**Background**

A purchasing group of regional water and power utilities guards pumping stations and substations at night, with one guard for several sites. It is tendering for a battery-driven, wheeled outdoor patrol robot that repeats a taught route, watches for people and reports to the control room. About 100 a year are needed.

**Goals**

- Patrol for 10 hours on one charge, at 5 km/h or more.
- Climb 20% ramps up to 30 m long, and turn round on a road 7 m wide.
- See the full circle at once with fixed cameras. A main camera, at least 1.5 m up, turns without end, tilts from 15° below level to 75° above, and reaches any bearing within 3 s.
- Let people nearby call the control room, and warn them aloud.

**Constraints**

- Site gates are 900 mm wide and 2,000 mm high; charging bays are 1,600 mm long.
- Mass ready to run: 133 kg, for the service vans' ramps.
- 24 V supply; traction motor rated 500 W.
- Existing docks offer 48 V DC at two sprung fingers, 32 mm apart across the robot's centre line, which reach 130 to 170 mm above the ground.
- Clear debris 100 mm high.
- Stay upright when pushed sideways with 250 N at a height of 1.4 m.
- Work in rain and sun from −10 to +35 °C, with electronics to IP65 and battery ventilation to EN IEC 62485-3.
- One stop button removes drive power and holds the robot on a ramp, even if one of its contacts fails.
- Wearing parts are standard sizes with more than one supplier, and are changed in an ordinary workshop.
- Price aim: 30,000 euros each, without dock.

**Design reasoning**

**What the route asks of the drive**

I size for 122 kg, which is what my list of masses adds up to. On a 20% ramp the wheels must push 122 × 9.81 × 0.196 = 235 N. At a tyre radius of 210 mm that is 49 N m, and rolling drag makes it about 55. For bumps I take 3 g, or 0.9 kN on one wheel.

Skid steering would save the steering gear. Turning on the spot, though, drags four tyres sideways: 0.7 × 1,197 N × 0.465 m = 390 N m of yaw, or about 250 N m at the wheels. A 500 W motor geared for walking pace can't give that. So the front wheels steer, and one motor drives the rear pair through a differential.

A mobility-scooter transaxle does this at a price that a special gearbox can't match at 100 a year. With 32:1 it gives 56 N m rated at 76 rpm, which is 6 km/h, and 140 peak. The ramp's 55 lies only just under the rating, but well below the peak.

**Thirty kilograms of lithium, kept low**

Two 12 V, 100 Ah lead blocks would cost less and come from many makers, but they weigh 60 kg. The robot would come to 152 kg, 14% over what the service vans' ramps allow, and 80% of the 2.4 kWh would leave only 192 W on average for ten hours. Lithium iron phosphate of 100 Ah weighs 20 kg, but the robot would then resist a push with only 112 × 9.81 × 0.33 = 363 N m, against the 350 asked. So I fit two blocks of 150 Ah, half as heavy again: 92 + 1.5 × 20 = 122 kg, which, standing level, resists 122 × 9.81 × 0.33 = 395 N m.

They are ordered in the common case of a 100 Ah lead block, 330 × 171 × 215 mm, fit for use in series, sealed to IP65, because they hold electronics of their own, and with built-in heaters, because lithium must not be charged below 0 °C. The charger is set to 28.4 V. The blocks have to be weighed, and a second maker for them still has to be found.

The blocks stand between the axles on a low frame of 6061-T6 square tube, mostly 25.4 × 4.76. Each outrigger carries half a block: at 3 g, 221 N at 157 mm from its root is 35 N m, or 15 MPa. The rear pair also carries the cradle's pivots; that load and weld fatigue have still to be worked out. The tubes are sawn, the plates laser-cut, and everything is welded in one fixture. Pivot holes are reamed after welding.

**Keeping four wheels down and the pictures steady**

A rigid chassis would lift a wheel on broken ground. In front, double wishbones let each wheel move alone. Behind, the heavy transaxle sits on one trailing cradle, pivoted 270 mm ahead of the axle, so its two wheels rise together. That is simpler than two driven swing arms, but the cradle's legs must take the axle's roll; they are steel tube with a 4.76 mm wall.

One bought coil-over serves all four places. Its 22 mm of bump and 13 of droop give about 45 up and 26 down at a front wheel, 34 and 21 behind. The springs have 16.5 N/mm: with the 23 that lead would ask for, this lighter body would ride up through half the front droop. The front units lean in by 12° so that their springs clear the upper wishbones.

Each front wheel's middle plane, 330 mm out, lies between its two 6004 bearings at 288 and 334. The outer one takes about 0.8 kN of vertical load at 3 g. A skid, with 209 N sideways at the tyre's foot, adds 209 × 210 / 46 = 1.0 kN; together that is under half of the 5 kN static rating.

**Steering that survives a kerb**

Turning a standing, free-rolling wheel takes about 0.7 × 299 N × 45 mm = 9.4 N m. Two wheels ask for about 21 N m at the centre arm. The worm gearmotor gives 30, peaks at 50 and holds its angle without power. A clutch slips at 70 N m, where the 6 mm key bears 7,000 N on 22 × 2.5 mm, or 127 MPa; the arm yields at about 500.

At 18° of arm the inner wheel turns 23° and the outer 19°. The outermost tyre sweeps a circle of about 6.0 m.

**A body that grows in the sun**

At 100 a year, injection tools for a body 1.4 m long would swallow the price aim, and laid-up glass-fibre costs hours of handwork each time. Tub and upper shell are therefore rotomoulded in HDPE, 3.5 mm thick, moulded shut and opened on a router. This asks for generous radii and sloping facets.

HDPE is limp and grows with heat, so the frame carries the heavy loads. Panel screws have wide holes, the mast slides in an O-ring at the deck, and folded stays tie the nose and tail cameras to the frame. The lid is vacuum-formed ASA. Small housings are printed; stays, guard and battery tray are cut and folded sheet.

**Eyes above the parked cars**

A telescopic mast would pass lower gates but adds seals and a drive, and the gates allow 2 m. A fixed mast of aluminium tube, 120.65 × 3, in two bonded lengths, is simpler, and the tube is strong enough: 250 N at 1.4 m puts 213 N m on its foot, or 7 MPa in the tube. The mast plate, which this twists, and the posts need sums of their own before release.

Six fixed cameras look out every 60° at 1,443 mm, and so need lenses wider than that; a seventh looks ahead. The zoom lens is at 1,670. A slip ring lets it pan endlessly. Small steppers with belts of 5:1 and 3.75:1 give 0.15 N m in pan and 0.11 in tilt at 70°/s. A brass weight balances the camera drum, so tilt mainly overcomes its seals and leads, about 0.03 N m by estimate.

**Water, gas and current**

Sealing the whole body would trap battery gas and heat. Instead it sheds rain, drains, and breathes through two filtered fans and nine 22 mm holes high in the nose. The holes open into the 4 mm seam, which leaves 9 × π × 22 × 4 mm² = 25 cm² round their edges, against an estimated need of 13 for lead. Lithium blocks give off gas only when they fail. The head, the controller's cover and the electrical units are sealed to IP65 themselves.

Heavy leads are 16 mm² behind a 60 A fuse. Leads to the swinging axle pass four glands between the rear posts. One contact of the stop button opens the contactor. The other disables both drives and opens the lead of the spring-applied brake.

**Putting it together, and taking it apart**

The frame gets steering, front suspension and rear cradle first, then the tub, batteries and wheels. The spine follows with its computers and the mast. Shell and lid come down over it, and the head goes on last.

In service, sixteen screws free the lid. Once their leads and clamping bar are off, the batteries lift out by their handles. The steering motor slides out ahead once arm, guard and shield are off. Three screws free the head, whose leads have one and a half spare turns in the mast. Tyres, bearings, rod ends, batteries and the flanged pivot bushes, 12 × 14 × 17 mm, are catalogue sizes; bushes of my own would tie the buyer to one supplier. Dock contact strips are sawn from 20 × 5 mm copper bar and drilled. New ones are nickelled, but a bare one serves too. The filter mat is cut from 6 mm filter foam, and each flat gasket from 3 mm EPDM foam sheet, in one piece, so that it has no joint to leak.

**Check against the brief**

- *Speed:* met, 6 km/h against 5.
- *Ten hours:* met on paper, and to be tested. There are 24 × 150 × 0.8 / 10 = 288 W. Electronics can take about 150 W without the horn, which leaves 138 W for driving. Level rolling at 5 km/h takes 5.6 N m × 6.6 rad/s = 37 W at the wheels, before losses, so 27% of what is left has to reach them. Cold blocks hold less; until their maker gives the capacity at −10 °C, winter stays open.
- *Ramp:* torque is met at 55 of 140 N m peak; motor heating over 30 m is to be tested.
- *Turning:* met, 6.0 m of 7.
- *Cameras:* height, tilt and endless pan are met. The main lens is at 1,670 mm and tilts from −20° to +90°; half a turn takes 2.6 s plus starting and stopping. The 3 s allowed leave 0.43 s for these, or 163°/s², to be checked against the camera's inertia. All-round cover is to be tested with the chosen lenses.
- *Calling and warning:* met, by an intercom with alarm button and a horn.
- *Gates and bay:* met. With its wheels straight it is 788 mm wide, about 1,420 long and 1,727 high with the drum at its highest, against 900, 1,600 and 2,000.
- *Mass:* met on paper. Batteries 30, frame 14, shells 13, electrics 8, mast and head 10, rear drive 17, wheels 18 and front end 12 make 122 kg, against 133 allowed.
- *Supply and motor:* met, 24 V and 500 W.
- *Dock:* met, contacts 155 mm up, between 130 and 170, and 32 apart.
- *Debris:* met, against 100 mm: 116 mm under the front ball joints' screws, and about 113 under the frame with all springs fully compressed.
- *Push:* not shown. Level, it resists 395 N m against 350, but a lean that shifts its mass 45 N m / 1,197 N = 38 mm uses up the rest. The front springs allow 6°; the lean must be calculated, and may call for an anti-roll bar.
- *Weather:* IP65 is to be tested, and applies to head and units, not the body. Wheel encoder, steering sensor, horn and lamps must still be ordered to it. In sun at 35 °C the zoom camera may reach 57 °C of its permitted 60, the thinnest margin here; if it measures hotter, the drum needs a sunshade. Charging in frost hangs on the batteries' heaters, and is to be tested from −10 °C.
- *Ventilation:* to be tested. The holes are large enough by estimate, even for lead, but the gas of a failing block has to leave along the 4 mm seam. EN IEC 62485-3 gives no airflow for lithium, so the buyer must be asked what applies.
- *Stop:* two channels are provided; fault behaviour and holding on the ramp are to be tested.
- *Wearing parts:* met for tyres, bearings, rod ends and pivot bushes, and for the dock contact strips, filter mat and flat gaskets, which are cut from stock bar and sheet; missed for the batteries, which have no second maker yet; open for coil-overs, slip ring, brushes and brake, until second suppliers are found.
- *Price:* not costed, which quotes must mend. The scooter transaxle and rotomoulded body serve it; giving up lead works against it.

Other weak spots: a front spring passes the upper wishbone by under 3 mm at full droop, and the aluminium front hubs keep their grip on the bearings only to about 49 °C at an average fit. Both are estimates to be measured on the first robot. The loosest hubs don't grip even at 20 °C, so the bearings must be bonded in or the bores tightened.

design.py (build123d, millimetres) builds the pieces and their assembly, and ends with product, the parts list, where each made piece names the folder of its shop programs. Its other words: bodies: what moves as one, the first standing still; joins: how the copies of a body hold; joints: a tree, each at 0 in the pose drawn; stops: copies that meet at the end of a range; loops: pins that close a linkage; couples: gears, screws, belts and cables; rolls: how it runs on the floor; springs: their two ends; cables: drawn only; order: each copy with the way it comes from, and how far; show: about six seconds of the product at work; along: threaded on before the wire is fixed; yearly: how many are made in a year; spec: the ratings, loads, sizes and flows of such a product; drives: what moves each axis; tools: tool points with their payload. Part 1 of 6:

FILE: design.py
"""Outdoor patrol robot: x to its left, y rearward from the front axle, z up from the floor."""

import functools
import math
from collections import namedtuple
from contextlib import contextmanager

from build123d import *


# ---- Running gear
WHEELBASE, TRACK = 930, 660
TYRE_R, TYRE_WIDTH, LUG_HEIGHT, LUG_PITCHES = 210, 128, 7, 44  # 145/75 R8
BEAD_R, LIP_R, BEAD_HALF, RIM_HALF = 101.5, 115, 44, 52  # 8 inch rim
SPOKES, WHEEL_BOLT_R, RIM_DISC, CAP_SEAT = 5, 31, 10, 80
CAP_RING, CAP_RING_Z = (79, 2), 6.5  # O-ring in the rim, which grips the cap
HUB_X, HUB_LENGTH, HUB_SPIGOT, HUB_FLANGE = 282, 58, 48, 14
HUB_BEARING, HUB_GRIP, STUB_PLAY = (20, 42, 12), 0.02, 0.01  # sealed 6004 C3: N7 in the turning aluminium hub, g6 on the stub, where the end screw clamps it
WASHER_D = 26  # bears on the inner ring of a 6004 only
SIDES = {"left": 1, "right": -1}

# ---- Stock
TUBE, TUBE_WALL, LIGHT_WALL, TUBE_R, STEEL_WALL = 25.4, 4.76, 2, 3, 1.6
THIN, MEDIUM, LUG, PLATE, STOUT, THICK, HEAVY = 2.28, 3.04, 4.76, 6.35, 7.94, 9.53, 12.7
BEND_R, BEND_K = 3.2, 0.43

# ---- Frame
FLOOR_Z, TOP_Z = 200, 545
FRAME_Z = FLOOR_Z - TUBE / 2
RAIL_X, RAIL_FRONT, POST_Y = 45, -112, 722
RAIL_LENGTH = POST_Y + TUBE / 2 - RAIL_FRONT
OUTRIGGER_YS, FRAME_HALF = (302, 594), 320
OUTRIGGER_LENGTH = FRAME_HALF - RAIL_X - TUBE / 2
POST_TOP = TOP_Z - THICK
POST_LENGTH, POST_PLATE = round(POST_TOP - HEAVY - FLOOR_Z, 2), (62, -16, 54)  # half width, front, rear
RAIL_GAP = 2 * RAIL_X - TUBE
BULKHEAD_GAP, BULKHEAD_HALF, BULKHEAD_EAR = 133.2, 76, 16  # 1.2 wider than a wishbone, for the pull of the welds
BULKHEAD_FACE = BULKHEAD_GAP / 2 + STOUT
GLAND_Z, GLANDS = 405, [(16, -13, -12), (16, 13, -12), (12, -17, 14), (12, 17, 14)]  # thread, x, z: two motor leads, encoder and brake
STEERING_PLATE_Z, STEER_SLOT = 272, 29  # with guard and shield off, the gearmotor lifts out of its pilot and slides out ahead
SPLASH_Z, SPLASH_LEADS, SPLASH_GROMMET = 352, (10, 44), (22, MEDIUM, 13)  # the front splash plate, just above the floor of the tub's neck
REAR_SPLASH = [(30, -26), (30, 0), (60, 0), (60, -26), (114, -26), (114, -2), (52, 2), (52, 72), (26, 72), (26, 34)]  # left half
REAR_SPLASH_Z = 358
BEAM_HALF = 150
TOP_SCREWS = [(x, 42) for x in (-50, 50)]  # the spine's; ahead it shares those of the nose stays
POST_SCREWS = [(-20, 0), (20, 0), (-45, 40), (45, 40)]
BAY_Y = sum(OUTRIGGER_YS) / 2
TRAY_SCREW_X, SLEEVE_D = 105, 9
GUARD_SCREW_Y, CONTACT_SCREW_Y = -98, 50

# ---- Front suspension
PIVOT_X, LOWER_PIVOT_Z, UPPER_PIVOT_Z = 80, 175, 305
KINGPIN_X, BALL_RISE = 260, 65
ARM_FALL = LOWER_PIVOT_Z - (TYRE_R - BALL_RISE)
ARM_LENGTH = math.hypot(KINGPIN_X - PIVOT_X, ARM_FALL)
ARM_DROOP = math.degrees(math.atan2(ARM_FALL, KINGPIN_X - PIVOT_X))
ARM_TUBE, ARM_HALF, ARM_APEX, ARM_BEND = 19.05, 50, 128, 32
EYE_D, EYE_LENGTH, EYE_SOCKET = 28, 30, 10.2
BUSH_D, BUSH_GRIP, BUSH_FLANGE, BUSH_LENGTH = 14, 0.09, 1, 17  # a catalogue size
PIVOT_D, PIVOT_PLAY, BUSH_BORE = 12, 0.04, 12.2  # the bush closes by its grip when pressed in
KEEPER_PITCH, KEEPER_WIDTH = 18, 14
RodEnd = namedtuple("RodEnd", "name thread ball neck width head eye thread_at nut_at shank")  # lengths of ISO 12240-4; the balls take M10 screws
TIE_END = RodEnd("Rod end", 12, 22.2, 13, 26, 32, 12, 21, 24, 54)
ARM_END = RodEnd("Wishbone rod end", 16, 28.6, 16, 32, 42, 15, 26, 30, 66)  # it screws 4 in or out to set the camber
BOSS_LENGTH = round(2 * (ARM_LENGTH - ARM_END.nut_at - ARM_END.thread / 2 - ARM_APEX))  # the boss stands between the two legs, and is open at both ends
LUG_HOLE, LUG_R, LUG_ALONG = 14.2, 12, 84
KNUCKLE_IN, KNUCKLE_OUT, KNUCKLE_HALF, KNUCKLE_ARM_HALF = 36, 14, 17, 8
KNUCKLE_TOP = BALL_RISE - ARM_END.width / 2
FRONT_DAMPER_TOP = (112, 0, 451)  # so far inboard that the spring clears the upper wishbone at full droop

# ---- Coil-overs
DAMPER_EYE, DAMPER_BUMP, DAMPER_DROOP = 25, 22, 13
SPRING_D, SPRING_WIRE, SPRING_COILS, SPRING_SEATS = 46, 6, 8, (70, 30)

# ---- Steering
KNUCKLE_ARM, ACKERMANN = 98, 26
PITMAN_X, PITMAN_Y, PITMAN_Z, PITMAN_THICK = 18, 110, 229, 19
PITMAN_BORE, PITMAN_HUB_R, PITMAN_HUB, PITMAN_KEY = 20, 19, 30, 28
STEER_RANGE, STEER_BOLTS, STEER_PILOT, STEER_SHAFT, STEER_SENSOR = 18, 24, 36, 28, 8
TIE_ROD_D = 19.05

# ---- Rear cradle and transaxle
CRADLE_Y, CRADLE_HALF, CRADLE_LENGTH, CRADLE_BEND = 660, 190, 450, 55
CRADLE_EYE_D, CRADLE_EYE_LENGTH, CRADLE_SOCKET = 38, 56, 14
CRADLE_LEG_END = 320  # heavy square legs take the axle's roll to the pivots; behind them the hoop is only a bumper
CRADLE_GUSSET = (60, 42)  # along the outrigger and along the inner lug, which takes the axle's side load
CRADLE_FORK = [CRADLE_EYE_LENGTH / 2 + BUSH_FLANGE + play for play in (0.6, 2.4)]  # to the inner lug, which locates the cradle, and the outer
CRADLE_BEAM_Y, CRADLE_BEAM_HALF, CRADLE_BEAM_WALL, REAR_DAMPER_X = 165, 198, 3, 87
AXLE_TUBE, CLAMP_X, CLAMP_HEIGHT, CLAMP_WIDTH, CLAMP_HALF, CLAMP_BOLT = 35, 218, 22, 24, 38, 29
AXLE_CAP_HEIGHT = 32
AXLE_RISE = TUBE / 2 + THICK + CLAMP_HEIGHT
AXLE_REACH = math.hypot(WHEELBASE - CRADLE_Y, TYRE_R - FRAME_Z)
AXLE_RUN = math.sqrt(AXLE_REACH**2 - AXLE_RISE**2)
CRADLE_TILT = math.degrees(math.atan2(TYRE_R - FRAME_Z, WHEELBASE - CRADLE_Y) - math.asin(AXLE_RISE / AXLE_REACH))
MOTOR_AT, IDLER_AT = (14, 83), (33, 47.7)
FIRST_STAGE, FINAL_STAGE = 68 / 12, 79 / 14  # 32:1 in all
GEAR_CASE, MOTOR_END, BRAKE_END = (55, 125), -85, -120
COVER_HALF, COVER_WALL, COVER_FOOT, COVER_BEAD_X, COVER_SCREWS = 151, 2.5, 2.9, 98, (165, 30)
COVER_FRONT, COVER_REAR, COVER_TOP, COVER_DRAFT = -49, 129, 144, 3  # vacuum-formed over a plug
COVER_CHAMFERS, COVER_WINDOW = (28, 22), (88, 82, 46, 74)  # front and rear; y, z, width and height
COVER_BAND = (4, 56)  # rise, half width
COVER_RIM, COVER_OPENING = 8, (130, 84, -38)  # the opening's half width, its top, and how far in it is cut

# ---- Body. A facet is three corners of the left half; the right half is its mirror image.
WALL, TUB_RIM_R, SHELL_RIM_R = 3.5, 9.5, 8
POOLING, RIM_POOLING = 0.8, 0.3  # the melt pools in the sharp edges of the wheel arches and in the rim
SEAM_GAP, BODY_GAP, LID_WALL = 2, 4, 2.6  # the small covers' gap, and that of the body's seam and lid
GASKET, BODY_GASKET, GASKET_WIDTH = 3, 6, 4  # foam, drawn free: the covers squeeze it by a third
SEAM = [(-320, 752), (-198, 752), (-128, 706), (-35, 703), (40, 672), (275, 476), (920, 522), (1130, 590)]
SEAM_BLENDS = (20, 30, 80, 100, 40, 100)
TAIL_Y, DECK_Z = 1078, 622
BAY = [
    [(383, 275, 470), (366, 735, 490), (368, 305, 200)],
    [(383, 275, 470), (368, 305, 200), (335, 258, 200)],
    [(0, 258, 200), (335, 258, 200), (335, 205, 440)],
    [(0, 640, 200), (340, 640, 200), (340, 742, 480)],
    [(0, 258, 200), (335, 258, 200), (340, 640, 200)],
    [(0, 258, 560), (335, 258, 560), (340, 640, 560)],
]
NOSE = [
    [(0, -199, 673), (170, -103, 673), (0, -241, 773)],
    [(208, -90, 700), (278, 36, 675), (212, -78, 628)],
    [(278, 36, 675), (380, 262, 495), (312, 65, 580)],
    [(376, 230, 495), (376, 300, 495), (372, 262, 400)],
    [(0, -120, 545), (250, 0, 532), (0, 200, 440)],
    [(0, 310, 510), (300, 310, 510), (300, 310, 700)],
    [(0, -200, 780), (200, -60, 780), (200, 300, 780)],
]
ARCH = [
    [(90, 0, 300), (90, 100, 300), (90, 0, 500)],
    [(120, 40, 506), (120, 120, 506), (312, 65, 590)],
    [(290, -14, 520), (305, 44, 584), (150, -14, 490)],
    [(312, 78, 580), (358, 200, 466), (150, 140, 484)],
    [(335, 264, 200), (340, 213, 440), (100, 263, 200)],
    [(100, -40, 100), (400, -40, 100), (400, 300, 100)],
    [(500, -40, 100), (500, 300, 100), (500, 0, 600)],
]
BEAK = [
    [(0, -216, 514), (208, -134, 545), (0, -168, 580)],
    [(0, -216, 514), (208, -134, 545), (0, -190, 450)],
    [(208, -134, 545), (290, -5, 532), (214, -119, 516)],
    [(208, -134, 545), (290, -5, 538), (208, -74, 630)],
    [(292, -5, 525), (312, 70, 530), (272, 20, 610)],
    [(0, -190, 450), (214, -119, 516), (290, -5, 526)],
    [(0, 75, 520), (280, 75, 520), (280, 75, 620)],
    [(0, -100, 700), (210, -74, 700), (270, 40, 700)],
]
NECK = [
    [(0, -174, 460), (122, -142, 480), (0, -140, 345)],
    [(124, -142, 480), (124, 200, 480), (100, -110, 345)],
    [(0, -140, 345), (100, -110, 345), (100, 200, 345)],
    [(0, 280, 345), (100, 280, 345), (100, 280, 500)],
    [(0, -140, 545), (100, -110, 545), (100, 200, 545)],
]
TOWER = [
    [(202, -60, 510), (202, 60, 510), (190, 0, 400)],
    [(0, -90, 510), (190, -90, 510), (190, -84, 400)],
    [(0, 90, 510), (190, 90, 510), (190, 84, 400)],
    [(202, -58, 510), (190, -54, 400), (170, -90, 510)],
    [(202, 58, 510), (190, 54, 400), (170, 90, 510)],
    [(190, -60, 402), (190, 60, 402), (110, 0, 368)],
    [(0, -60, 360), (100, 60, 360), (0, 60, 360)],
    [(0, -60, 590), (100, 60, 590), (0, 60, 590)],
]
TAIL = [
    [(360, 680, 500), (306, 915, 520), (352, 680, 460)],
    [(306, 915, 520), (148, 1076, 570), (294, 912, 485)],
    [(0, TAIL_Y, 590), (150, TAIL_Y, 590), (150, TAIL_Y, 520)],
    [(0, 925, 476), (290, 925, 476), (150, 1072, 512)],
    [(0, 680, 458), (352, 680, 458), (290, 925, 476)],
    [(0, 660, 462), (358, 660, 462), (358, 660, 560)],
    [(0, 660, 620), (358, 660, 620), (168, 1087, 620)],
]
REAR_NECK = [
    [(175, 700, 480), (160, 900, 480), (135, 700, 345)],
    [(0, 915, 480), (160, 915, 480), (130, 850, 375)],
    [(0, 850, 375), (130, 850, 375), (135, 700, 335)],
    [(0, 640, 345), (135, 640, 345), (135, 640, 480)],
    [(0, 640, 500), (135, 640, 500), (135, 900, 500)],
]
RECESS = [
    [(378, 292, 440), (363, 680, 460), (368, 322, 265)],
    [(378, 296, 434), (363, 676, 442), (386, 296, 446)],
    [(378, 296, 434), (368, 328, 275), (386, 284, 434)],
    [(368, 328, 275), (358, 574, 264), (376, 328, 263)],
    [(358, 574, 264), (363, 676, 442), (366, 586, 264)],
    [(420, 300, 270), (420, 660, 270), (420, 660, 450)],
]
SCOOP = [
    [(373, 292, 440), (358, 680, 460), (363, 322, 265)],
    [(373, 330, 424), (358, 660, 432), (381, 330, 434)],
    [(373, 330, 424), (367, 410, 352), (381, 318, 422)],
    [(367, 410, 354), (357, 600, 338), (375, 410, 342)],
    [(355, 602, 338), (358, 656, 432), (363, 612, 338)],
    [(410, 300, 270), (410, 660, 270), (410, 660, 450)],
]
HOOD = [
    [(380, 255, 508), (370, 600, 508), (216, 80, 784)],
    [(140, -200, 762), (240, -36, 703), (200, 50, 790)],
    [(0, -283, 762), (140, -203, 762), (0, -262, 792)],
    [(0, -281, 770), (140, -202, 770), (0, -279, 740)],
    [(376, 255, 505), (361, 610, 520), (376, 255, 470)],
    [(244, -36, 703), (286, 40, 672), (244, -36, 670)],
    [(286, 40, 672), (391, 255, 500), (286, 40, 640)],
    [(148, -198, 755), (244, -36, 703), (148, -198, 700)],
    [(376, 600, 527), (200, 780, 624), (290, 400, 648)],
    [(0, 0, 400), (200, 0, 400), (200, 700, 400)],
    [(0, 0, 850), (200, 0, 850), (200, 700, 850)],
    [(359, 640, 520), (250, 830, 520), (359, 640, 470)],
    [(0, 795, 618), (205, 795, 618), (205, 770, 643)],
]
HUMP = [
    [(0, -215, 813), (45, -215, 813), (45, -130, 813)],
    [(45, -195, 813), (45, -130, 813), (96, -150, 786)],
    [(0, -220, 813), (45, -198, 813), (0, -250, 786)],
    [(0, -130, 813), (45, -130, 813), (45, -45, 786)],
    [(0, -130, 765), (45, -130, 765), (45, -45, 765)],
]
HOOD_BLENDS, HOOD_SLOPES = (250, 400), (0, 1, 8)
HOOD_TOP = [(-320, 786), (70, 786), (385, 640), (820, 634)]
DECK = [
    [(386, 255, 505), (369, 700, 525), (386, 255, 470)],
    [(369, 700, 525), (312, 918, 545), (369, 700, 490)],
    [(312, 918, 545), (155, TAIL_Y, 590), (312, 918, 510)],
    [(0, TAIL_Y, 560), (155, TAIL_Y, 560), (155, TAIL_Y, 620)],
    [(387, 255, 506), (369, 700, 530), (200, 780, DECK_Z)],
    [(369, 700, 530), (312, 918, 548), (200, 780, DECK_Z)],
    [(312, 918, 548), (155, TAIL_Y, 596), (165, 955, DECK_Z)],
    [(0, 780, DECK_Z), (200, 780, DECK_Z), (165, 955, DECK_Z)],
    [(0, 985, DECK_Z), (165, 985, DECK_Z), (150, TAIL_Y, 610)],
    [(0, 246, 500), (387, 246, 500), (300, 246, 600)],
    [(0, 250, 440), (387, 250, 440), (172, 1092, 440)],
]
INTERCOM = [
    [(0, 980, 992), (40, 980, 992), (40, 1028, 880)],
    [(0, 1028, 880), (40, 1028, 880), (30, 985, 832)],
    [(46, 940, 970), (46, 940, 860), (36, 1028, 880)],
    [(46, 940, 850), (34, 940, 822), (36, 1020, 868)],
    [(0, 940, 994), (40, 940, 994), (40, 980, 990)],
    [(0, 905, 994), (40, 905, 994), (40, 905, 850)],
]
INTERCOM_NECK = [
    [(0, 988, 860), (24, 988, 860), (24, 988, 780)],
    [(31, 940, 860), (29, 940, 780), (27, 988, 860)],
    [(0, 940, 768), (24, 940, 768), (24, 988, 780)],
    [(0, 940, 880), (24, 940, 880), (24, 988, 880)],
    [(0, 915, 880), (24, 915, 880), (24, 915, 780)],
]
SPEAKER_Z, SPEAKER, BUTTON_Z, INTERCOM_SEAM_Y = 938, (56, 84), 808, 956
MICROPHONE_AT, MICROPHONE_D = (0, -38), 18  # a round recess in a notch of the grille
# Openings in plan, left half
HATCH = [(140, -70), (205, 70), (205, 250), (320, 262), (320, 640), (180, 640), (180, 960), (125, 1015)]
SEAM_GASKET = [(150, -100), (245, 50), (335, 240), (348, 275), (338, 690), (278, 905), (130, 1052)]
LID = [(122, -24), (110, -186), (133, -186), (226, -28), (268, 48), (356, 240), (338, 618), (190, 770)]
LID_OPENING = [(204, 6), (246, 59), (331, 250), (314, 609), (179, 743)]
FRONT_WELL = [(80, -77), (80, -36), (181, -36), (181, 36), (80, 36), (80, 77)]
REAR_WELL = [(118, 705), (118, 812)]
DRAINS, BAY_DRAINS = [(55, -98), (55, 140)], [(110, 277), (215, 376), (215, 520), (110, 621)]  # in the neck and in the bay's floor
SHELL_SCREWS = [(190, 0), (280, 200), (240, 665)]  # from above, under the lid
TAIL_SCREWS, TAIL_ACCESS = [(245, 860), (160, 996)], 16.5  # from below, through holes in the tail
LID_SCREWS = [(75, -12), (222, 9), (297, 144), (341.5, 300), (334, 460), (322, 617), (222, 719), (85, 758)]
COVER_HOLE = 7.5  # round M5 screws: the panels grow with the heat
NOSE_VENTS, NOSE_VENT_D = [(0, -178), (32, -178), (16, -152), (48, -152), (80, -152)], 22  # a failing battery's gas leaves here by the seam
GRILLE, GRILLE_Z, GRILLE_SLOT, GRILLE_PITCH = (220, 88, 30), 425, 5, 7.5  # width, height, corner
FILTER_THICK, FILTER_GAP, GRILLE_SLEEVE = 6, 5, 7  # the grille stands on sleeves, and holds a filter mat against the fans' ports
Fan = namedtuple("Fan", "size thick screws hole")
BODY_FAN, FAN_X, FAN_PORT = Fan(80, 25, 71.5, 4.5), 46, 25
ANTENNAS = [(160, 832), (135, 935)]
STOP_BUTTON, HORN_FOOT, HORN_BOLT_X = (180, 150), 560, 25
HORN_GROMMET = (12, MEDIUM, 8)
SONARS = {"Front": (0, 37, 541, 8), "Corner": (3, 222, 556, 45)}  # facet of the beak, x, z, and the bearing that the sonar looks along
SONAR_DIP, SONAR_D, SONAR_LENGTH, SONAR_HOLE = 3, 14, 20, 20  # each lies sunk in a slanted seat and looks a little down
LAMP_FOOT, LAMP_AT, LAMP_SIZE = (3, 256, 585), (331, -24, 584), (70, 56, 70)
SOCKET_Y = 975

# ---- Nose fascia and rear camera housing
FASCIA_THICK, FASCIA_FACE = 12, [(0, 601), (164, 640), (164, 760)]
NOSE_WINDOWS, NOSE_WINDOW_Z = [(31, 40, 40), (85, 30, 26), (139, 40, 40)], 674  # x, width, height
FASCIA_SCREWS, POD_LEAD = [(30, 630), (130, 644)], (106, 697)
NOSE_STAY_AT, NOSE_STAY_PITCH, NOSE_STAY_WIDTH = (81, 640), 36, 64  # x and z between its two screws in the fascia
NOSE_STAY_FOOT = (52, 70)  # from its bend to its screws in the frame
TAIL_STAY_Z, TAIL_STAY_WEB, TAIL_STAY_BOLTS, TAIL_STAY_BOLT_Z = 533, 17, (950, 972), 525
POD_AT, POD_D, POD_LAMP = (118, -206, 728), 34, (22, 8)
REAR_HOUSING_Z, REAR_HOUSING_DEPTH, REAR_BROW, REAR_WINDOW_Z, REAR_LAMP = 560, 34, 7, -14, (110, 34)
REAR_WINDOWS = [(-60, 40, 40), (0, 30, 26), (60, 40, 40)]
REAR_SCREWS, TAIL_LEAD_X = [(x, TAIL_STAY_Z - REAR_HOUSING_Z) for x in (82, 100)], 30
CAMERA_D, CAMERA_LENGTH, GLASS = 20, 26, 2

# ---- Guard
GUARD_Y, GUARD_TOP, GUARD_KNEE, GUARD_HALF, GUARD_FOOT_HALF = -163, 294, 225, 95, 74
GUARD_LEDGE_ANGLE, GUARD_SKID_ANGLE, GUARD_LEDGE, GUARD_FLANGE = 65, 35, 45, 44
GUARD_POST_AT = (60, 266)  # x, z
SHIELD = [(3, -32), (98, 8), (108, 58), (58, 86), (3, 62)]  # left half, from the neck's lower edge
SHIELD_GAP, SHIELD_SCREWS = 20, [(30, 40), (80, 40)]

# ---- Batteries and electrics
BATTERY, BATTERY_X, BATTERY_ROD = (171, 330, 215), 215, 250  # the common case of a 100 Ah lead block, here with 150 Ah of lithium
BATTERY_PLAY, BATTERY_PAD, PAD_GAP = 3.5, (90, 50, 3), 2.5  # blocks are sold 2 over or under size, and swell
TRAY_Z, TRAY_HALF, TRAY_LENGTH, TRAY_LIP, TRAY_FOLD = FLOOR_Z + WALL, 317, BATTERY[1] + 2 * (BATTERY_PLAY - BEND_R), 25, 75  # the lips lean out as a lead-in
BAR_HALF, BAR_WIDTH, BAR_LIP, BATTERY_PAD_X = 235, 56, 22, 185  # the bar is short enough to leave sideways under the spine and out by the lid
SPINE_HALF, SPINE_LIP, SPINE_FRONT, SPINE_NECK, SPINE_REAR = 116, 30, -70, 40, 984
SPINE_Z = TOP_Z + MEDIUM
EAR, EAR_THICK = 12, 3
TRAY_UNITS = {  # width, depth, height, x, y
    "Drive controller": (90, 100, 50, -64, 368),
    "Charger": (90, 100, 55, -64, 530),
    "Steering driver": (80, 44, 30, 64, 338),
    "Converter": (80, 44, 36, 64, 398),
    "Contactor": (56, 44, 60, 64, 486),
    "Fuse block": (84, 60, 30, 60, 556),
}
SPINE_UNITS = {
    "Navigation unit": (60, 56, 24, 0, 20),
    "Navigation computer": (170, 104, 45, 0, 135),
    "Video computer": (170, 104, 45, 0, 255),
    "Router": (150, 76, 30, 0, 500),
    "Main fuse": (70, 44, 28, 0, 676),
}
SECOND_VIDEO_Y = 375
ISOLATOR_AT, ISOLATOR_DEPTH, ISOLATOR_STUD_X = (-215, 405), 54, 12  # x, z on the rear wall of the battery bay
STUD, POWER, SIGNAL = (12, 14), (16, 10), (9, 6)  # diameter, height: M6 stud for a ring lug under its boot; keyed sockets for 30 A and 4 A
SIDE_TERMINALS = {
    "Main fuse": (2, STUD), "Navigation unit": (4, SIGNAL), "Navigation computer": (12, SIGNAL), "Video computer": (12, SIGNAL), "Router": (12, SIGNAL),
}
TOP_TERMINALS = {  # rows, front to rear
    "Drive controller": [[SIGNAL] * 4, [STUD] * 4],
    "Charger": [[POWER, STUD, STUD]],
    "Steering driver": [[POWER, SIGNAL, SIGNAL, POWER]],
    "Converter": [[SIGNAL] * 3, [SIGNAL] * 4 + [POWER]],
    "Contactor": [[STUD, SIGNAL, STUD]],
    "Fuse block": [[STUD] * 3, [STUD] * 3, [SIGNAL] + [POWER] * 3],
    "Camera switch": [[SIGNAL] * 6, [SIGNAL] * 5],
}
BOARD, BOARD_Y, BOARD_HOLES, STANDOFF = (130, 80, 1.6), 597, (60, 35), 10
BOARD_COVER_HEIGHT, BOARD_COVER_STUDS = 36, (78.5, 26)
PANEL_THREAD, PANEL_PITCH, PANEL_TAIL, PANEL_HEIGHT, PANEL_HOLE = 8, 1, 9, 8, 8.5  # M8 panel sockets
# The ways key the leads: 2 for 12 V power, 3 for sensors, 4 for CAN, 5 for 24 V and 6 for the stop circuit
BOARD_PLUGS = {  # x, y, ways; over each stands a socket with as many poles in the cover
    "supply": (56, -22, 2), "stop": (56, -9, 6), "contactor": (56, 6, 6), "service": (56, 21, 4),
    "left lamp": (-56, -21, 2), "right lamp": (-56, -7, 2), "tail lamps": (-56, 7, 2), "pod lamps": (-56, 21, 2),
    **{f"sonar {k + 1}": (x, -33, 3) for k, x in enumerate((42, -42, 26, -26))},
    "computer": (8, -33, 4), "drives": (-8, -33, 4),
    "precharge": (-42, 33, 5), "alarm": (-26, 33, 3), "fans": (-8, 33, 2), "head": (8, 33, 4), "brake feed": (26, 33, 5), "brake": (42, 33, 5),
}
FLOOR_GROMMET = (18, WALL + THIN, 12)  # hole, wall, bore
CONTACT_BLOCK, CONTACT_STRIP, CONTACT_X, CONTACT_BOLT = (120, 130, 15), (20, 110, 5), 16, 38  # the strips are stock copper bar 20 x 5
CONTACT_SLEEVE = (5.3, 8, 16)  # bore, outside, length; it stands proud of the block at each rear screw, so the lead's lug is clamped on metal

# ---- Mast and head
MAST_Y, MAST_D, MAST_WALL, MAST_SEAM, SEAM_GROOVE = 888, 120.65, 3, 1015, 2
MAST_BORE = MAST_D - 2 * MAST_WALL
MAST_GROMMET = (14, MAST_WALL + 0.3, 8)
MAST_BOLT_R, MAST_FLANGE_D, SPLICE, SPLICE_BORE = 80, 184, 40, 107.95
BUNG_SEAT, BUNG_THICK, BUNG_SLIT = 64, 10, 0.6
MAST_LEADS = {"supply": (4, -20), "alarm": (2.5, -10), "speaker": (2.5, 0), "bus": (3, 10), "video": (5, 20)}  # d, x
SLACK_R, SLACK_Z, SLACK_RISE, SLACK_STEP, SLACK_STEPS = 44, 880, 20, 45, 12  # the head's leads are coiled in the mast, so it lifts far enough to be unplugged
SLACK_STARTS = {"supply": 195, "bus": 285, "video": 45}  # degrees from x
COLLAR_RING, COLLAR_RING_Z = (120, 3), 24
HEAD_Z, HEAD_SOCKET = 1250, 22
COLLAR_R, COLLAR_FOOT, COLLAR_SCREW_R, MAST_HOLE = 81, 10, 70, 124  # the collar is screwed to the deck from below, and slides on the mast
SCREW_BEARINGS, HEAD_SCREW_Z, HEAD_SCREW_SEAT = (60, 180, 300), 15, 66  # the head is screwed to the mast from outside
MAST_TOP_RING = 12  # so much of the head's seat shows under the head
MAST_TOP_BORE, MAST_TOP_SPIGOT, HEAD_BORE, HEAD_PLAY = 101.6, 20, 120, 0.2
HEAD_RING, HEAD_RING_Z, HEAD_RING_GROOVE, HEAD_LEAD_IN = (115, 3), 6, (115, 4), 2  # the O-ring is squeezed by a sixth
BOWL = [(64, 0), (86, 27), (89, 36), (99, 95), (103.4, 140)]  # radius, height
HEAD_SHELL = [(106, 128), (110, 165), (112, 238)]
HEAD_CAP_TOP, HEAD_WALL = 286, 2.5
LENS_Z, FRONT_LENS_Z, LAMP_RING_Z, WINDOW_R = 193, 157, 217, 104
HEAD_LENSES = [(30 + 60 * k, LENS_Z) for k in range(6)] + [(0, FRONT_LENS_Z)]  # bearing from straight ahead, height
HEAD_LAMPS = [15 + 30 * k for k in range(12)]
RING_FLAT, RING_Z, RING_TOP, RING_SCREW_R, RING_FOOT_R, BOARD_R = 65, 135, 220, 72, 54, 76
CAMERA_BOARD, CAMERA_SCREW = 38, 14.5  # M12 lens mount
HEAD_BOARD, HEAD_BOARD_HOLES, HEAD_BOARD_Z = (70, 80, 1.6), (31, 36), 66
HEAD_PLUGS = {"switch": (-18, 35, 2), "supply": (-6, 35, 2), "bus": (8, 35, 3), "pan": (-19.5, -35, 4), "slip ring": (0, -35, 8), "lamps": (19, -35, 2),
        "home": (31, -14, 3), "fan": (31, -26, 2)}  # x, y, ways
HEAD_FLOOR, HEAD_INLETS = HEAD_SOCKET + 4, {"supply": (-18, 26), "bus": (0, 30), "video": (18, 26)}  # the mast's leads plug in from below
HEAD_FAN, HEAD_FAN_Y, AIR_RETURN = Fan(40, 10, 32, 3.4), -14, (31, 4, 18)  # it drives the head's air through the aluminium mast
CAMERA_SWITCH, CAMERA_SWITCH_Z = (78, 44, 18), 100
CAP_SEAT_Z, LAMP_RECESS = HEAD_CAP_TOP - 5, (24, 11)
INTERCOM_SCREWS = [(24, 862)]
BOX, BOX_Z, BOX_TURN, STRAP_Z = (76, 60, 135), 1062, -38, 1140

# ---- Pan and tilt
PAN_POSE = 145
PAN_BEARING, TILT_BEARING = (25, 37, 7), (10, 19, 5)  # 6805 and 6800
SEAT_GRIP, SHAFT_GRIP = 0.012, 0.006  # the 6805 is K7 in its seat and k5 on the spindle
PAN_SEAL, TILT_SEAL = (28, 37, 4), (12, 19, 3)  # lip seals
PAN_HUB_Z, PAN_HUB_LENGTH, PAN_HUB_BOLT_R, PAN_MOTOR_R = RING_TOP + LUG, 52, 24, 47.5
SPINDLE_Z, YOKE_Z, YOKE_SCREW, YOKE_PLUG = 197, 296, (14, 21), 9.5
PAN_HUB_FLANGE, PAN_NECK = 75.6, (64, 11)  # the neck lifts the seal over the cap, so that no water stands on it
SLIP_BRACKET_Y, SLIP_BRACKET_Z, PAN_GROMMET = 42, 176, (20, LUG, 14)
BELT_PITCH, BELT_WIDTH, MOTOR_TEETH, PAN_TEETH, TILT_TEETH = 2, 6, 16, 80, 60  # GT2
STEPPER, STEPPER_LENGTH, STEPPER_BOLTS, STEPPER_PILOT, PULLEY_OUT = 28, 32, 23, 22, 14  # NEMA 11
BELT_TAKE_UP = 0.6  # each motor shifts so far either way to tension its belt
STEPPER_TORQUE = 0.03  # N m running, microstepped at 0.67 A (2.5 W); it holds as much at the standing current
YOKE_R, YOKE_HEIGHT, YOKE_DOME, YOKE_DECK, YOKE_SKIRT = 65, 170, 44, 40, 8
CHEEK_IN, CHEEK_OUT, CHEEK_SCREWS, MOTOR_WALL = 38, 47, [(28, 40), (28, 120)], 8
CHEEK_FOOT = -1.4  # covers and gaskets reach below the yoke's floor, and what runs down them falls through behind the skirt
TILT_Z, TILT_MOTOR_Z, DRUM_R, DRUM_HALF = 106, 20.1, 60, 37
DRUM_SNOUT = [(-52, 42, 8), (-50, -39, 10)]  # y, z and radius of its two corners
DRUM_WINDOWS = [(18, 40), (-31, 24)]  # height, diameter
DRUM_CAMERAS = [(50, 90, 60, -10.5, 13), (26, 26, 26, -39, -31)]  # width, length, height, y, z; the first is a Sony FCB-EV7520's
DRUM_WALL, DRUM_LID_SCREWS = 3, [(38, -30), (-16, -46), (0, 48.5)]
DRUM_WEIGHT, DRUM_WEIGHT_AT = (20.6, 50), (45.3, -9)  # brass, which balances the drum about its axis
TILT_FLAT = 0.7  # under both set screws of the tilt shaft
TRUNNION_RING, TRUNNION_FLANGE, TRUNNION_SCREW, TRUNNION_BORE = (12, 1.5), 3.5, 11.5, 7
TRUNNION_LEAD, TRUNNION_LEAD_ANGLE = 1, 20  # lead-in of the O-ring's seat
TILT_RANGE = (-20, 90)
HOME_SENSOR, PAN_HOME_R, TILT_HOME = (5, 12), 23.5, (22, -26)  # Hall switches and their magnets


# ================================================================ Helpers
UP, DOWN, FRONT, REAR, LEFT, RIGHT = (Vector(v) for v in ((0, 0, 1), (0, 0, -1), (0, -1, 0), (0, 1, 0), (1, 0, 0), (-1, 0, 0)))
ON_FLOOR = (Align.CENTER, Align.CENTER, Align.MIN)
PITCH = {2.5: 0.45, 3: 0.5, 4: 0.7, 5: 0.8, 6: 1, 8: 1.25, 10: 1.5, 12: 1.75, 16: 2}
GLAND_PITCH = 1.5
CORE = {2.5: 2.05, 3: 2.5, 4: 3.3, 5: 4.2, 6: 5, 8: 6.8, 10: 8.5, 12: 10.2, 16: 14}
POINT = math.tan(math.radians(31)) / 2  # height of a 118 degree drill's point, by its diameter
Drilled = namedtuple("Drilled", "at way d depth thread flat sink pitch", defaults=(0, False, 0, 0))


def facing(at, z, x=None):
    """A place whose z axis points along z."""
    return Plane(Vector(at), x_dir=x, z_dir=z).location


def point(place, *at):
    return (place * Pos(*at)).position


def axis_of(place, way=UP):
    return point(place, *way) - place.position


def polar(radius, degrees):
    return radius * math.cos(math.radians(degrees)), radius * math.sin(math.radians(degrees))


def ring_of(radius, count, start=0):
    return [polar(radius, start + 360 * k / count) for k in range(count)]


def both(points):
    """The points of the left half and their mirror images, in order round the outline."""
    return [*points, *((-p[0], *p[1:]) for p in reversed(points) if p[0])]


def pairs(x, y):
    return [(a, b) for a in (-x, x) for b in (-y, y)]


def ear_holes(width, x, y):
    return [(x + side * (width + EAR) / 2, y) for side in (-1, 1)]


def tapped(at, way, size, depth):
    """A blind thread, drilled three pitches deeper."""
    return Drilled(at, way, size, depth + round(3 * PITCH[size] + 0.5), depth)


def tapped_through(at, way, size, thickness):
    return tapped(at, way, size, math.ceil(thickness + 2 * PITCH[size]))


def rod(d, start, end):
    start, end = Vector(start), Vector(end)
    return Solid.make_cylinder(d / 2, (end - start).length, Plane(start, z_dir=end - start))


def slab(x, y, z):
    return Solid.make_box(x[1] - x[0], y[1] - y[0], z[1] - z[0], Plane((x[0], y[0], z[0])))


def cut(*shapes):
    add(list(shapes), mode=Mode.SUBTRACT)


def drill_size(hole):
    return hole.d - hole.pitch if hole.pitch or not hole.thread else CORE[hole.d]


def drill(holes):
    """Cuts drilled, tapped and countersunk holes in the part that is being built."""
    tools = []
    for h in holes:
        core = drill_size(h)
        mouth = max(h.d, h.sink)
        side = [(0, -0.5), (mouth / 2, -0.5)] + [(h.sink / 2, 0), (h.d / 2, (h.sink - h.d) / 2)] * bool(h.sink)
        side += [(h.d / 2, h.thread), (core / 2, h.thread)] * bool(h.thread) + [(core / 2, h.depth), (0, h.depth + core * POINT * (not h.flat))]
        tools.append(facing(h.at, h.way) * Solid.revolve(Face(Wire.make_polygon([(r, 0, z) for r, z in side])), 360, Axis.Z))
    cut(*tools)


def ream(hole, d):
    """Drills a hole, and reams it to just short of the drill's cone."""
    drill([hole])
    drill([hole._replace(d=d, depth=hole.depth - 0.5, flat=True, sink=0)])


def stepped(*steps, start=0, chamfer=0.5, bore=False):
    """A turned outline (radius, z) from (diameter, length) steps, with its exposed corners chamfered."""
    way, line, z = (1 if bore else -1), [], start
    for k, (d, length) in enumerate(steps):
        before, after = (0 <= j < len(steps) and (steps[j][0] - d) * way < 2 * chamfer for j in (k - 1, k + 1))
        line += [(d / 2, z)] if before else [(d / 2 + way * chamfer, z), (d / 2, z + chamfer)]
        z += length
        line += [(d / 2, z)] if after else [(d / 2, z - chamfer), (d / 2 + way * chamfer, z)]
    return line


def turned(outside, inside=None, holes=()):
    """A piece of revolution about z."""
    inside = inside or [(0, outside[0][1]), (0, outside[-1][1])]
    with BuildPart() as piece:
        with BuildSketch(Plane.XZ):
            Polygon(*outside, *inside[::-1], align=None)
        revolve(axis=Axis.Z)
        if holes:
            drill(holes)
    return piece.part


def outline(corners, radius=0, grow=0):
    with BuildSketch() as shape:
        Polygon(*corners, align=None)
        if radius:
            fillet(shape.vertices(), radius)
        if grow:
            offset(amount=grow)
    return shape.sketch


def upright(shape, low, high):
    return Pos(0, 0, low) * Solid.extrude(shape.face(), (0, 0, high - low))


def round_hull(circles):
    """The outline that a taut string takes round circles (x, y, radius), given anticlockwise."""
    edges, ways = [], []
    for (x0, y0, r0), (x1, y1, r1) in zip(circles, circles[1:] + circles[:1]):
        ways.append(math.degrees(math.atan2(y1 - y0, x1 - x0) - math.acos((r0 - r1) / math.hypot(x1 - x0, y1 - y0))))
    for k, (x, y, r) in enumerate(circles):
        x1, y1, r1 = circles[(k + 1) % len(circles)]
        start, sweep = ways[k - 1], (ways[k] - ways[k - 1]) % 360
        arc = [Vector(x, y) + Vector(polar(r, start + sweep * t)) for t in (0, 0.5, 1)]
        edges += [Edge.make_three_point_arc(*arc), Edge.make_line(arc[2], Vector(x1, y1) + Vector(polar(r1, ways[k])))]
    return Face(Wire(edges))


def plate(shape, thickness, holes=()):
    with BuildPart() as piece:
        extrude(shape, thickness, dir=UP)
        if holes:
            drill(holes)
    return piece.part


def square_tube(length, wall=TUBE_WALL, holes=()):
    """A length of square tube along y."""
    with BuildPart() as tube:
        with BuildSketch(Plane.XZ):
            RectangleRounded(TUBE, TUBE, TUBE_R)
            add(outline(both([(TUBE / 2 - wall, z) for z in (wall - TUBE / 2, TUBE / 2 - wall)]), max(TUBE_R - wall, 0)), mode=Mode.SUBTRACT)
        extrude(amount=-length)
        if holes:
            drill(holes)
    return tube.part


def bent_tube(d, radius, *corners):
    """Round steel tube that starts along x and is bent at the corners."""
    with BuildPart() as tube:
        with BuildLine() as path:
            FilletPolyline(*corners, radius=radius)
        with BuildSketch(Plane((*corners[0], 0), z_dir=LEFT)):
            Circle(d / 2)
            Circle(d / 2 - STEEL_WALL, mode=Mode.SUBTRACT)
        sweep(path=path.line)
    return tube.part


def allowance(angle, thickness):
    return math.radians(abs(angle)) * (BEND_R + BEND_K * thickness)


def folded(flat, thickness, bends, holes=()):
    """A blank folded along lines parallel to y. A bend is (x of its middle, angle), outermost first; positive folds up."""
    sheet = plate(flat, thickness, holes).solid()
    for x, angle in bends:
        way, zone = math.copysign(1, x), allowance(angle, thickness)
        near, far = (Plane((x + way * edge * zone / 2, 0, 0), z_dir=(way, 0, 0)) for edge in (-1, 1))
        base, wing = sheet.split(near, Keep.BOTTOM), sheet.split(far, Keep.TOP)
        hinge = Axis((near.origin.X, 0, thickness + BEND_R if angle > 0 else -BEND_R), (0, -way * math.copysign(1, angle), 0))
        knee = Solid.revolve(base.faces().sort_by(Axis((0, 0, 0), (way, 0, 0)))[-1], abs(angle), hinge)
        with BuildPart() as bent:
            add([base, knee, wing.translate((-way * zone, 0, 0)).rotate(hinge, abs(angle))])
        sheet = bent.part.solid()
    return bent.part


def facet_plane(facets, index, inside=None):
    """One facet's plane, facing outward."""
    corners = [Vector(c) for facet in facets for c in facet]
    middle = Vector(inside or (0, sum(c.Y for c in corners) / len(corners), sum(c.Z for c in corners) / len(corners)))
    a, b, c = (Vector(p) for p in facets[index])
    normal = (b - a).cross(c - a).normalized()
    return Plane(a, z_dir=normal if normal.dot(a - middle) > 0 else -normal)


def on_facet(facets, index, x, z):
    """The place on a facet that lies at x and z (on the right half if x is negative): z out of it, x level."""
    plane = facet_plane(facets, index)
    n, o = plane.z_dir, plane.origin
    normal = Vector(math.copysign(1, x) * n.X, n.Y, n.Z)
    return facing((x, o.Y - (n.X * (abs(x) - o.X) + n.Z * (z - o.Z)) / n.Y, z), normal, UP.cross(normal))


def facet_block(facets, radius, inset=0, inside=None):
    """The convex body behind the facets, its edges rounded. With a point inside it, it is not mirrored."""
    block = slab((-600, 600), (-500, 1300), (0, 1200))
    for index in range(len(facets)):
        plane = facet_plane(facets, index, inside).offset(-radius)
        o, n = plane.origin, plane.z_dir
        for side in (1, -1) if not inside and abs(n.X) > 1e-6 else (1,):
            block = block.split(Plane((side * o.X, o.Y, o.Z), z_dir=(side * n.X, n.Y, n.Z)), Keep.BOTTOM)
    return block.offset_3d([], radius - inset, kind=Kind.ARC)


def under(line, blends, lift=0):
    """All that lies under a line (y, z) of the side view, moved out by lift."""
    with BuildPart() as block:
        with BuildSketch(Plane.YZ) as side:
            Polygon((line[0][0], 0), (line[-1][0], 0), *line[::-1], align=None)
            for corner, radius in zip(line[1:-1], blends):
                fillet(side.vertices().sort_by_distance((*corner, 0))[0], radius)
            if lift:
                offset(amount=lift, kind=Kind.ARC)
        extrude(amount=500, both=True)
    return block.part


def on_line(line, x, y, lift=0):
    """The place on a straight stretch of a side view's line: z out of it, x to the left."""
    (y0, z0), (y1, z1) = next((a, b) for a, b in zip(line, line[1:]) if a[0] <= y < b[0])
    return facing((x, y, z0 + (z1 - z0) * (y - y0) / (y1 - y0)), (0, z0 - z1, y1 - y0), LEFT) * Pos(0, 0, lift)


def blended(body, tools, radius, mode=Mode.ADD):
    """The body joined to, cut by or trimmed to the tools, with the line where they meet rounded."""
    tools = tools if isinstance(tools, list) else [tools]
    joined = {Mode.ADD: body.fuse, Mode.SUBTRACT: body.cut, Mode.INTERSECT: body.intersect}[mode](*tools).solids()[0]
    old, sides = {edge for shape in (body, *tools) for edge in shape.edges()}, {}
    for face in joined.faces():
        for edge in set(face.edges()) - old:
            sides.setdefault(edge, []).append(face)
    creases = [e for e, f in sides.items() if len(f) == 2 and f[0].normal_at(e @ 0.5).get_angle(f[1].normal_at(e @ 0.5)) > 1]
    return joined.fillet(radius, sorted(creases, key=lambda e: tuple(e.center())))


def through_wall(place, d):
    """A hole through a body panel, from the place on its outside."""
    return Drilled(place.position, -axis_of(place), d, WALL + 1.5)


def where(function, low, high):
    """The value between low and high at which the function is zero."""
    for _ in range(40):
        middle = (low + high) / 2
        low, high = (middle, high) if function(middle) * function(low) > 0 else (low, middle)
    return middle


# ================================================================ Frame: welded aluminium
RIVET_NUT = {5: 7, 6: 9}  # body diameter by thread
CLINCH_HOLE = 6.4  # of a self-clinching nut M5
MAIN_RAIL_HOLES = [
    Drilled((0, y - RAIL_FRONT, side * TUBE / 2), (0, 0, -side), RIVET_NUT[6], TUBE_WALL + 2)
    for side, ys in ((1, (*OUTRIGGER_YS, BAY_Y)), (-1, (GUARD_SCREW_Y, BAY_Y - CONTACT_SCREW_Y, BAY_Y + CONTACT_SCREW_Y)))
    for y in ys
]
OUTRIGGER_HOLES = [Drilled((0, TRAY_SCREW_X - RAIL_X - TUBE / 2, TUBE / 2), DOWN, RIVET_NUT[6], TUBE_WALL + 2)]
SIDE_TUBE_LENGTH = OUTRIGGER_YS[1] - OUTRIGGER_YS[0] - TUBE
CRADLE = Pos(0, CRADLE_Y, FRAME_Z) * Rot(CRADLE_TILT, 0, 0)
AXLE = CRADLE * Pos(0, AXLE_RUN, AXLE_RISE)
FRONT_DAMPER_FOOT = Vector(LUG_ALONG, 0, ARM_TUBE / 2 + PLATE + LUG_HOLE)
REAR_DAMPER_FOOT = Vector(0, CRADLE_BEAM_Y, 1.5 * TUBE + LUG_HOLE)


def arm_place(side, z, lift=0):
    return Pos(side * PIVOT_X, 0, z) * Rot(0, 0, 90 - 90 * side) * Rot(0, ARM_DROOP - lift, 0)


def front_damper_length(lift):
    return (point(arm_place(1, LOWER_PIVOT_Z, lift), *FRONT_DAMPER_FOOT) - Vector(FRONT_DAMPER_TOP)).length


def rear_damper_length(lift, top=None):
    return (point(CRADLE * Rot(lift, 0, 0), *REAR_DAMPER_FOOT) - Vector(0, POST_Y, top or REAR_DAMPER_Z)).length


DAMPER_LENGTH = front_damper_length(0)
REAR_DAMPER_Z = where(lambda z: rear_damper_length(0, z) - DAMPER_LENGTH, 350, POST_TOP)
DAMPER_BAR_D, DAMPER_BAR_LENGTH = 19.05, 2 * REAR_DAMPER_X - DAMPER_EYE
POST_HOLES = [Drilled((TUBE / 2, REAR_DAMPER_Z - FLOOR_Z, 0), RIGHT, DAMPER_BAR_D, TUBE + 1)]
POST_PLATE_HOLES = [tapped_through((x, y, HEAVY), DOWN, 8, HEAVY) for x, y in POST_SCREWS]
GLAND_HOLES = [Drilled((x, z, STOUT), DOWN, d, STOUT + 8, STOUT + 3, pitch=GLAND_PITCH) for d, x, z in GLANDS]
GUARD_POST_LENGTH = round(-GUARD_Y - THIN - BULKHEAD_FACE, 2)
GUARD_POST = dict(outside=stepped((15.875, GUARD_POST_LENGTH)), holes=[tapped((0, 0, GUARD_POST_LENGTH), DOWN, 6, 14)])


def nose_stay_place(side):
    """The stay's foot lies on the spine, and its leg on the inside of the nose. Gives its place."""
    wall = on_facet(NOSE, 0, side * NOSE_STAY_AT[0], NOSE_STAY_AT[1]) * Pos(0, 0, -WALL)
    out = axis_of(wall)
    ahead, slope = Vector(out.X, out.Y, 0).normalized(), (wall.position.Z - SPINE_Z) / math.sin(math.radians(NOSE_STAY_FOLD))
    corner, zone = point(wall, 0, -slope, 0), allowance(NOSE_STAY_FOLD, MEDIUM)
    setback = (BEND_R + MEDIUM) * math.tan(math.radians(NOSE_STAY_FOLD / 2))
    return facing(corner - ahead * (setback - zone / 2 + NOSE_STAY_BEND), UP, ahead), NOSE_STAY_BEND + zone / 2 + slope - setback


NOSE_STAY_FOLD, NOSE_STAY_BEND = facet_plane(NOSE, 0).z_dir.get_angle(DOWN), 1
NOSE_STAYS, NOSE_STAY_RISE = [nose_stay_place(side)[0] for side in (1, -1)], nose_stay_place(1)[1]
NOSE_STAY_BENDS = [(NOSE_STAY_BEND, NOSE_STAY_FOLD)]
NOSE_STAY_BOLTS = [tuple(point(stay, -reach, 0, 0))[:2] for stay in NOSE_STAYS for reach in NOSE_STAY_FOOT]
TOP_PLATE_HOLES = [tapped_through((x, y, THICK), DOWN, 6, THICK) for x, y in TOP_SCREWS + NOSE_STAY_BOLTS]


def pivot_hole(x, y):
    """Reamed in line with its fellow once the frame is welded."""
    return Drilled((x, y, STOUT), DOWN, PIVOT_D, STOUT + 2, sink=PIVOT_D + 1)


def end_threads(length, size, depth):
    return [tapped((0, 0, length), DOWN, size, depth), tapped((0, 0, 0), UP, size, depth)]

BULKHEAD_PIVOTS = [pivot_hole(x, z) for x in (-PIVOT_X, PIVOT_X) for z in (LOWER_PIVOT_Z, UPPER_PIVOT_Z)]
BULKHEAD_THREADS = [tapped_through((x, z, STOUT), DOWN, 5, STOUT) for x in (-PIVOT_X, PIVOT_X) for z in (LOWER_PIVOT_Z + KEEPER_PITCH, UPPER_PIVOT_Z - KEEPER_PITCH)]
CRADLE_LUG_PIVOT, CRADLE_LUG_THREAD = pivot_hole(0, 0), tapped_through((0, -KEEPER_PITCH, STOUT), DOWN, 5, STOUT)
DAMPER_BAR = dict(outside=stepped((DAMPER_BAR_D, DAMPER_BAR_LENGTH)), holes=end_threads(DAMPER_BAR_LENGTH, 10, 24))


def make_main_rail():
    return square_tube(RAIL_LENGTH, holes=MAIN_RAIL_HOLES)


def make_outrigger():
    return square_tube(OUTRIGGER_LENGTH, holes=OUTRIGGER_HOLES)


def make_side_tube():
    return square_tube(SIDE_TUBE_LENGTH, LIGHT_WALL)


def make_cross_tie():
    return square_tube(RAIL_GAP)


def make_rear_post():
    return square_tube(POST_LENGTH, holes=POST_HOLES)


def make_damper_beam():
    return square_tube(2 * BEAM_HALF)


def make_damper_bar():
    return turned(**DAMPER_BAR)


def bulkhead_blank():
    """Carries the wishbone pivots; its y is the height above the floor."""
    ear, half = PIVOT_X + BULKHEAD_EAR, BULKHEAD_HALF
    edge = [(ear, LOWER_PIVOT_Z - 16), (ear, LOWER_PIVOT_Z + 14), (half, LOWER_PIVOT_Z + 40), (half, UPPER_PIVOT_Z - 36), (ear, UPPER_PIVOT_Z - 14),
            (ear, UPPER_PIVOT_Z + 12), (half, UPPER_PIVOT_Z + 28), (half, POST_TOP)]
    # The lowest window's sides stop the steering arm 2 degrees past its range; the next passes the gearmotor, the others the cables.
    windows = [(114, FLOOR_Z + 7, 258), (96, STEERING_PLATE_Z + PLATE, SPLASH_Z - 5), (96, SPLASH_Z + 12, 430), (88, 446, 512)]
    with BuildSketch() as blank:
        add(outline(both(edge), 4))
        for width, low, high in windows:
            with Locations((0, (low + high) / 2)):
                RectangleRounded(width, high - low, 5, mode=Mode.SUBTRACT)
        with Locations((0, FLOOR_Z + 4)):
            RectangleRounded(54, 20, 3, mode=Mode.SUBTRACT)  # lets the steering arm drop off its shaft
        with Locations((0, STEERING_PLATE_Z)):
            Rectangle(STEER_SLOT + 1, 40, mode=Mode.SUBTRACT)  # lets the gearmotor's shaft out
        with Locations((-RAIL_X, FRAME_Z), (RAIL_X, FRAME_Z)):
            RectangleRounded(TUBE + 0.3, TUBE + 0.3, TUBE_R, mode=Mode.SUBTRACT)
    return blank.sketch


def make_bulkhead():
    return plate(bulkhead_blank(), STOUT, BULKHEAD_PIVOTS + BULKHEAD_THREADS)


def make_steering_plate():
    with BuildSketch() as blank:
        Rectangle(100, BULKHEAD_GAP)
        Circle(STEER_PILOT / 2 + 0.15, mode=Mode.SUBTRACT)
        Rectangle(STEER_SLOT, BULKHEAD_GAP, align=(Align.CENTER, Align.MAX), mode=Mode.SUBTRACT)
        with Locations(pairs(STEER_BOLTS, STEER_BOLTS)):
            Circle(6.6 / 2, mode=Mode.SUBTRACT)
    return plate(blank.sketch, PLATE)


def make_top_plate():
    with BuildSketch() as blank:
        RectangleRounded(2 * BULKHEAD_HALF - 10, 2 * BULKHEAD_FACE + 2, 4)
        with Locations((0, 40)):
            SlotOverall(56, 32, mode=Mode.SUBTRACT)
        with Locations((0, -30)):
            SlotOverall(52, 32, rotation=90, mode=Mode.SUBTRACT)
    return plate(blank.sketch, THICK, TOP_PLATE_HOLES)


def make_post_plate():
    half, front, rear = POST_PLATE
    return plate(outline(both([(half, front), (half, rear)]), 4), HEAVY, POST_PLATE_HOLES)


def make_gland_plate():
    """Ties the posts, and takes the pull off the leads that swing with the cradle."""
    with BuildSketch() as blank:
        Rectangle(RAIL_GAP, 60)
    return plate(blank.sketch, STOUT, GLAND_HOLES)


def make_guard_post():
    return turned(**GUARD_POST)


def lug_blank(radius, reach, hole=0):
    """A round-ended lug: the hole at the origin, the foot at y = -reach."""
    with BuildSketch() as blank:
        Circle(radius)
        Rectangle(2 * radius, reach, align=(Align.CENTER, Align.MAX))
        if hole:
            Circle(hole / 2, mode=Mode.SUBTRACT)
    return blank.sketch


def make_top_lug():
    return plate(lug_blank(13, POST_TOP - 5 - FRONT_DAMPER_TOP[2], 10.3), LUG)


def cradle_lug_blank():
    return lug_blank(TUBE / 2, CRADLE_Y - OUTRIGGER_YS[1] - TUBE / 2)


def make_cradle_lug():
    return plate(cradle_lug_blank(), STOUT, [CRADLE_LUG_PIVOT, CRADLE_LUG_THREAD])


def make_cradle_gusset():
    """Its square corner, clipped for the lug's weld, is at the origin."""
    wide, long = CRADLE_GUSSET
    return plate(outline([(8, 0), (wide, 0), (wide, 6), (6, long), (0, long), (0, 8)]), STOUT)


def make_front_splash_plate():
    """Shuts the tub's front well between the bulkheads; the steering's leads pass in a grommet."""
    with BuildSketch() as blank:
        Rectangle(2 * BULKHEAD_HALF, BULKHEAD_GAP)
        with Locations(SPLASH_LEADS):
            Circle(SPLASH_GROMMET[0] / 2, mode=Mode.SUBTRACT)
    return plate(blank.sketch, MEDIUM)


def make_rear_splash_plate():
    """Shuts the tub's rear well round the posts, the dampers and the axle's leads; its y runs from the posts' rear faces."""
    return plate(outline(both(REAR_SPLASH), 2), MEDIUM)


# ================================================================ Front suspension and steering
def pivot_pin(length):
    """It lies in both cheeks of its fork, and hangs on its keeper at z = length."""
    return dict(outside=stepped((PIVOT_D - PIVOT_PLAY, length)), holes=[tapped((0, 0, length), DOWN, 6, 12)])


WISHBONE_EYE = dict(outside=stepped((EYE_D, EYE_LENGTH)), inside=stepped((BUSH_D, EYE_LENGTH), bore=True))
WISHBONE_SOCKET = [Drilled((EYE_D / 2, 0, EYE_LENGTH / 2), RIGHT, 19.5, EYE_D / 2 - EYE_SOCKET, flat=True)]
WISHBONE_LEG = [(EYE_SOCKET, -ARM_HALF), (ARM_APEX, -ARM_HALF), (ARM_APEX, -EYE_SOCKET)]
WISHBONE_BOSS = stepped((EYE_D, BOSS_LENGTH))
BOSS_THREAD = tapped_through((0, 0, BOSS_LENGTH), DOWN, ARM_END.thread, BOSS_LENGTH)
BOSS_SOCKETS = [WISHBONE_SOCKET[0]._replace(at=(side * EYE_D / 2, 0, BOSS_LENGTH / 2), way=RIGHT * side) for side in (1, -1)]
PIVOT_BUSH = dict(outside=stepped((20, BUSH_FLANGE), (BUSH_D + BUSH_GRIP, BUSH_LENGTH), start=-BUSH_FLANGE, chamfer=0.3),
        inside=stepped((BUSH_BORE, BUSH_FLANGE + BUSH_LENGTH), start=-BUSH_FLANGE, chamfer=0.3, bore=True))
WISHBONE_SHAFT_LENGTH = round(2 * BULKHEAD_FACE) + 1
WISHBONE_SHAFT = pivot_pin(WISHBONE_SHAFT_LENGTH)
STUB_BACK, STUB_FRONT = 2 * KNUCKLE_OUT - 1, HUB_X - KINGPIN_X - KNUCKLE_OUT + HUB_LENGTH - 0.5
STUB_AXLE = dict(
    outside=stepped((19.97, STUB_BACK), (WASHER_D, HUB_X - KINGPIN_X - KNUCKLE_OUT), (HUB_BEARING[0] - STUB_PLAY, HUB_LENGTH - 0.5), start=-STUB_BACK, chamfer=0.8),
    holes=[tapped((0, 0, STUB_FRONT), DOWN, 10, 19), tapped((0, 0, -STUB_BACK), UP, 10, 19)],
)
SPACER_LENGTH = HUB_LENGTH - 2 * HUB_BEARING[2]
BEARING_SPACER = dict(outside=stepped((25, SPACER_LENGTH), chamfer=0.3), inside=stepped((20.2, SPACER_LENGTH), chamfer=0.3, bore=True))
HUB_OUTSIDE = stepped((52, HUB_LENGTH - HUB_FLANGE), (78, HUB_FLANGE), (HUB_SPIGOT - 0.05, 4))
HUB_THREADS = [tapped_through((x, y, HUB_LENGTH), DOWN, 8, HUB_FLANGE) for x, y in ring_of(WHEEL_BOLT_R, SPOKES, 180 / SPOKES)]
FRONT_HUB = dict(outside=HUB_OUTSIDE, inside=stepped((HUB_BEARING[1] - HUB_GRIP, HUB_BEARING[2]), (37, SPACER_LENGTH), (HUB_BEARING[1] - HUB_GRIP, HUB_BEARING[2] + 4), bore=True))
REAR_HUB = dict(outside=stepped((40, HUB_LENGTH - HUB_FLANGE), (78, HUB_FLANGE), (HUB_SPIGOT - 0.05, 4)), inside=stepped((20, HUB_LENGTH), (34, 4), bore=True))
HUB_KEYWAY, KEY_SEAT = (6, 12.8), 6.5  # DIN 6885 on a 20 shaft: width, depth from the axis; floor of the key's seat
WHEEL_CAP = dict(
    outside=[(CAP_SEAT / 2 - 0.8, 0), (CAP_SEAT / 2 - 0.15, 2), (CAP_SEAT / 2 - 0.15, 10), (43, 10), (43, 12), (39, 17), (24, 20), (22, 24), (20, 25), (0, 25)],
    inside=[(38.4, 0), (38.1, 0.3), (38.1, 10), (35, 14), (12, 17), (0, 17)],
)
KNUCKLE_SIDE = [(-KNUCKLE_HALF, -KNUCKLE_TOP), (KNUCKLE_HALF, -KNUCKLE_TOP), (KNUCKLE_HALF, -KNUCKLE_ARM_HALF), (KNUCKLE_ARM + 11, -KNUCKLE_ARM_HALF)]
KNUCKLE_STEP, KNUCKLE_BORE = KNUCKLE_ARM - 24, 20
KNUCKLE_THREADS = [tapped((0, 0, side * KNUCKLE_TOP), (0, 0, -side), 10, 23) for side in (1, -1)] + [tapped_through((-ACKERMANN, KNUCKLE_ARM, KNUCKLE_ARM_HALF),
        DOWN, 10, 2 * KNUCKLE_ARM_HALF)]
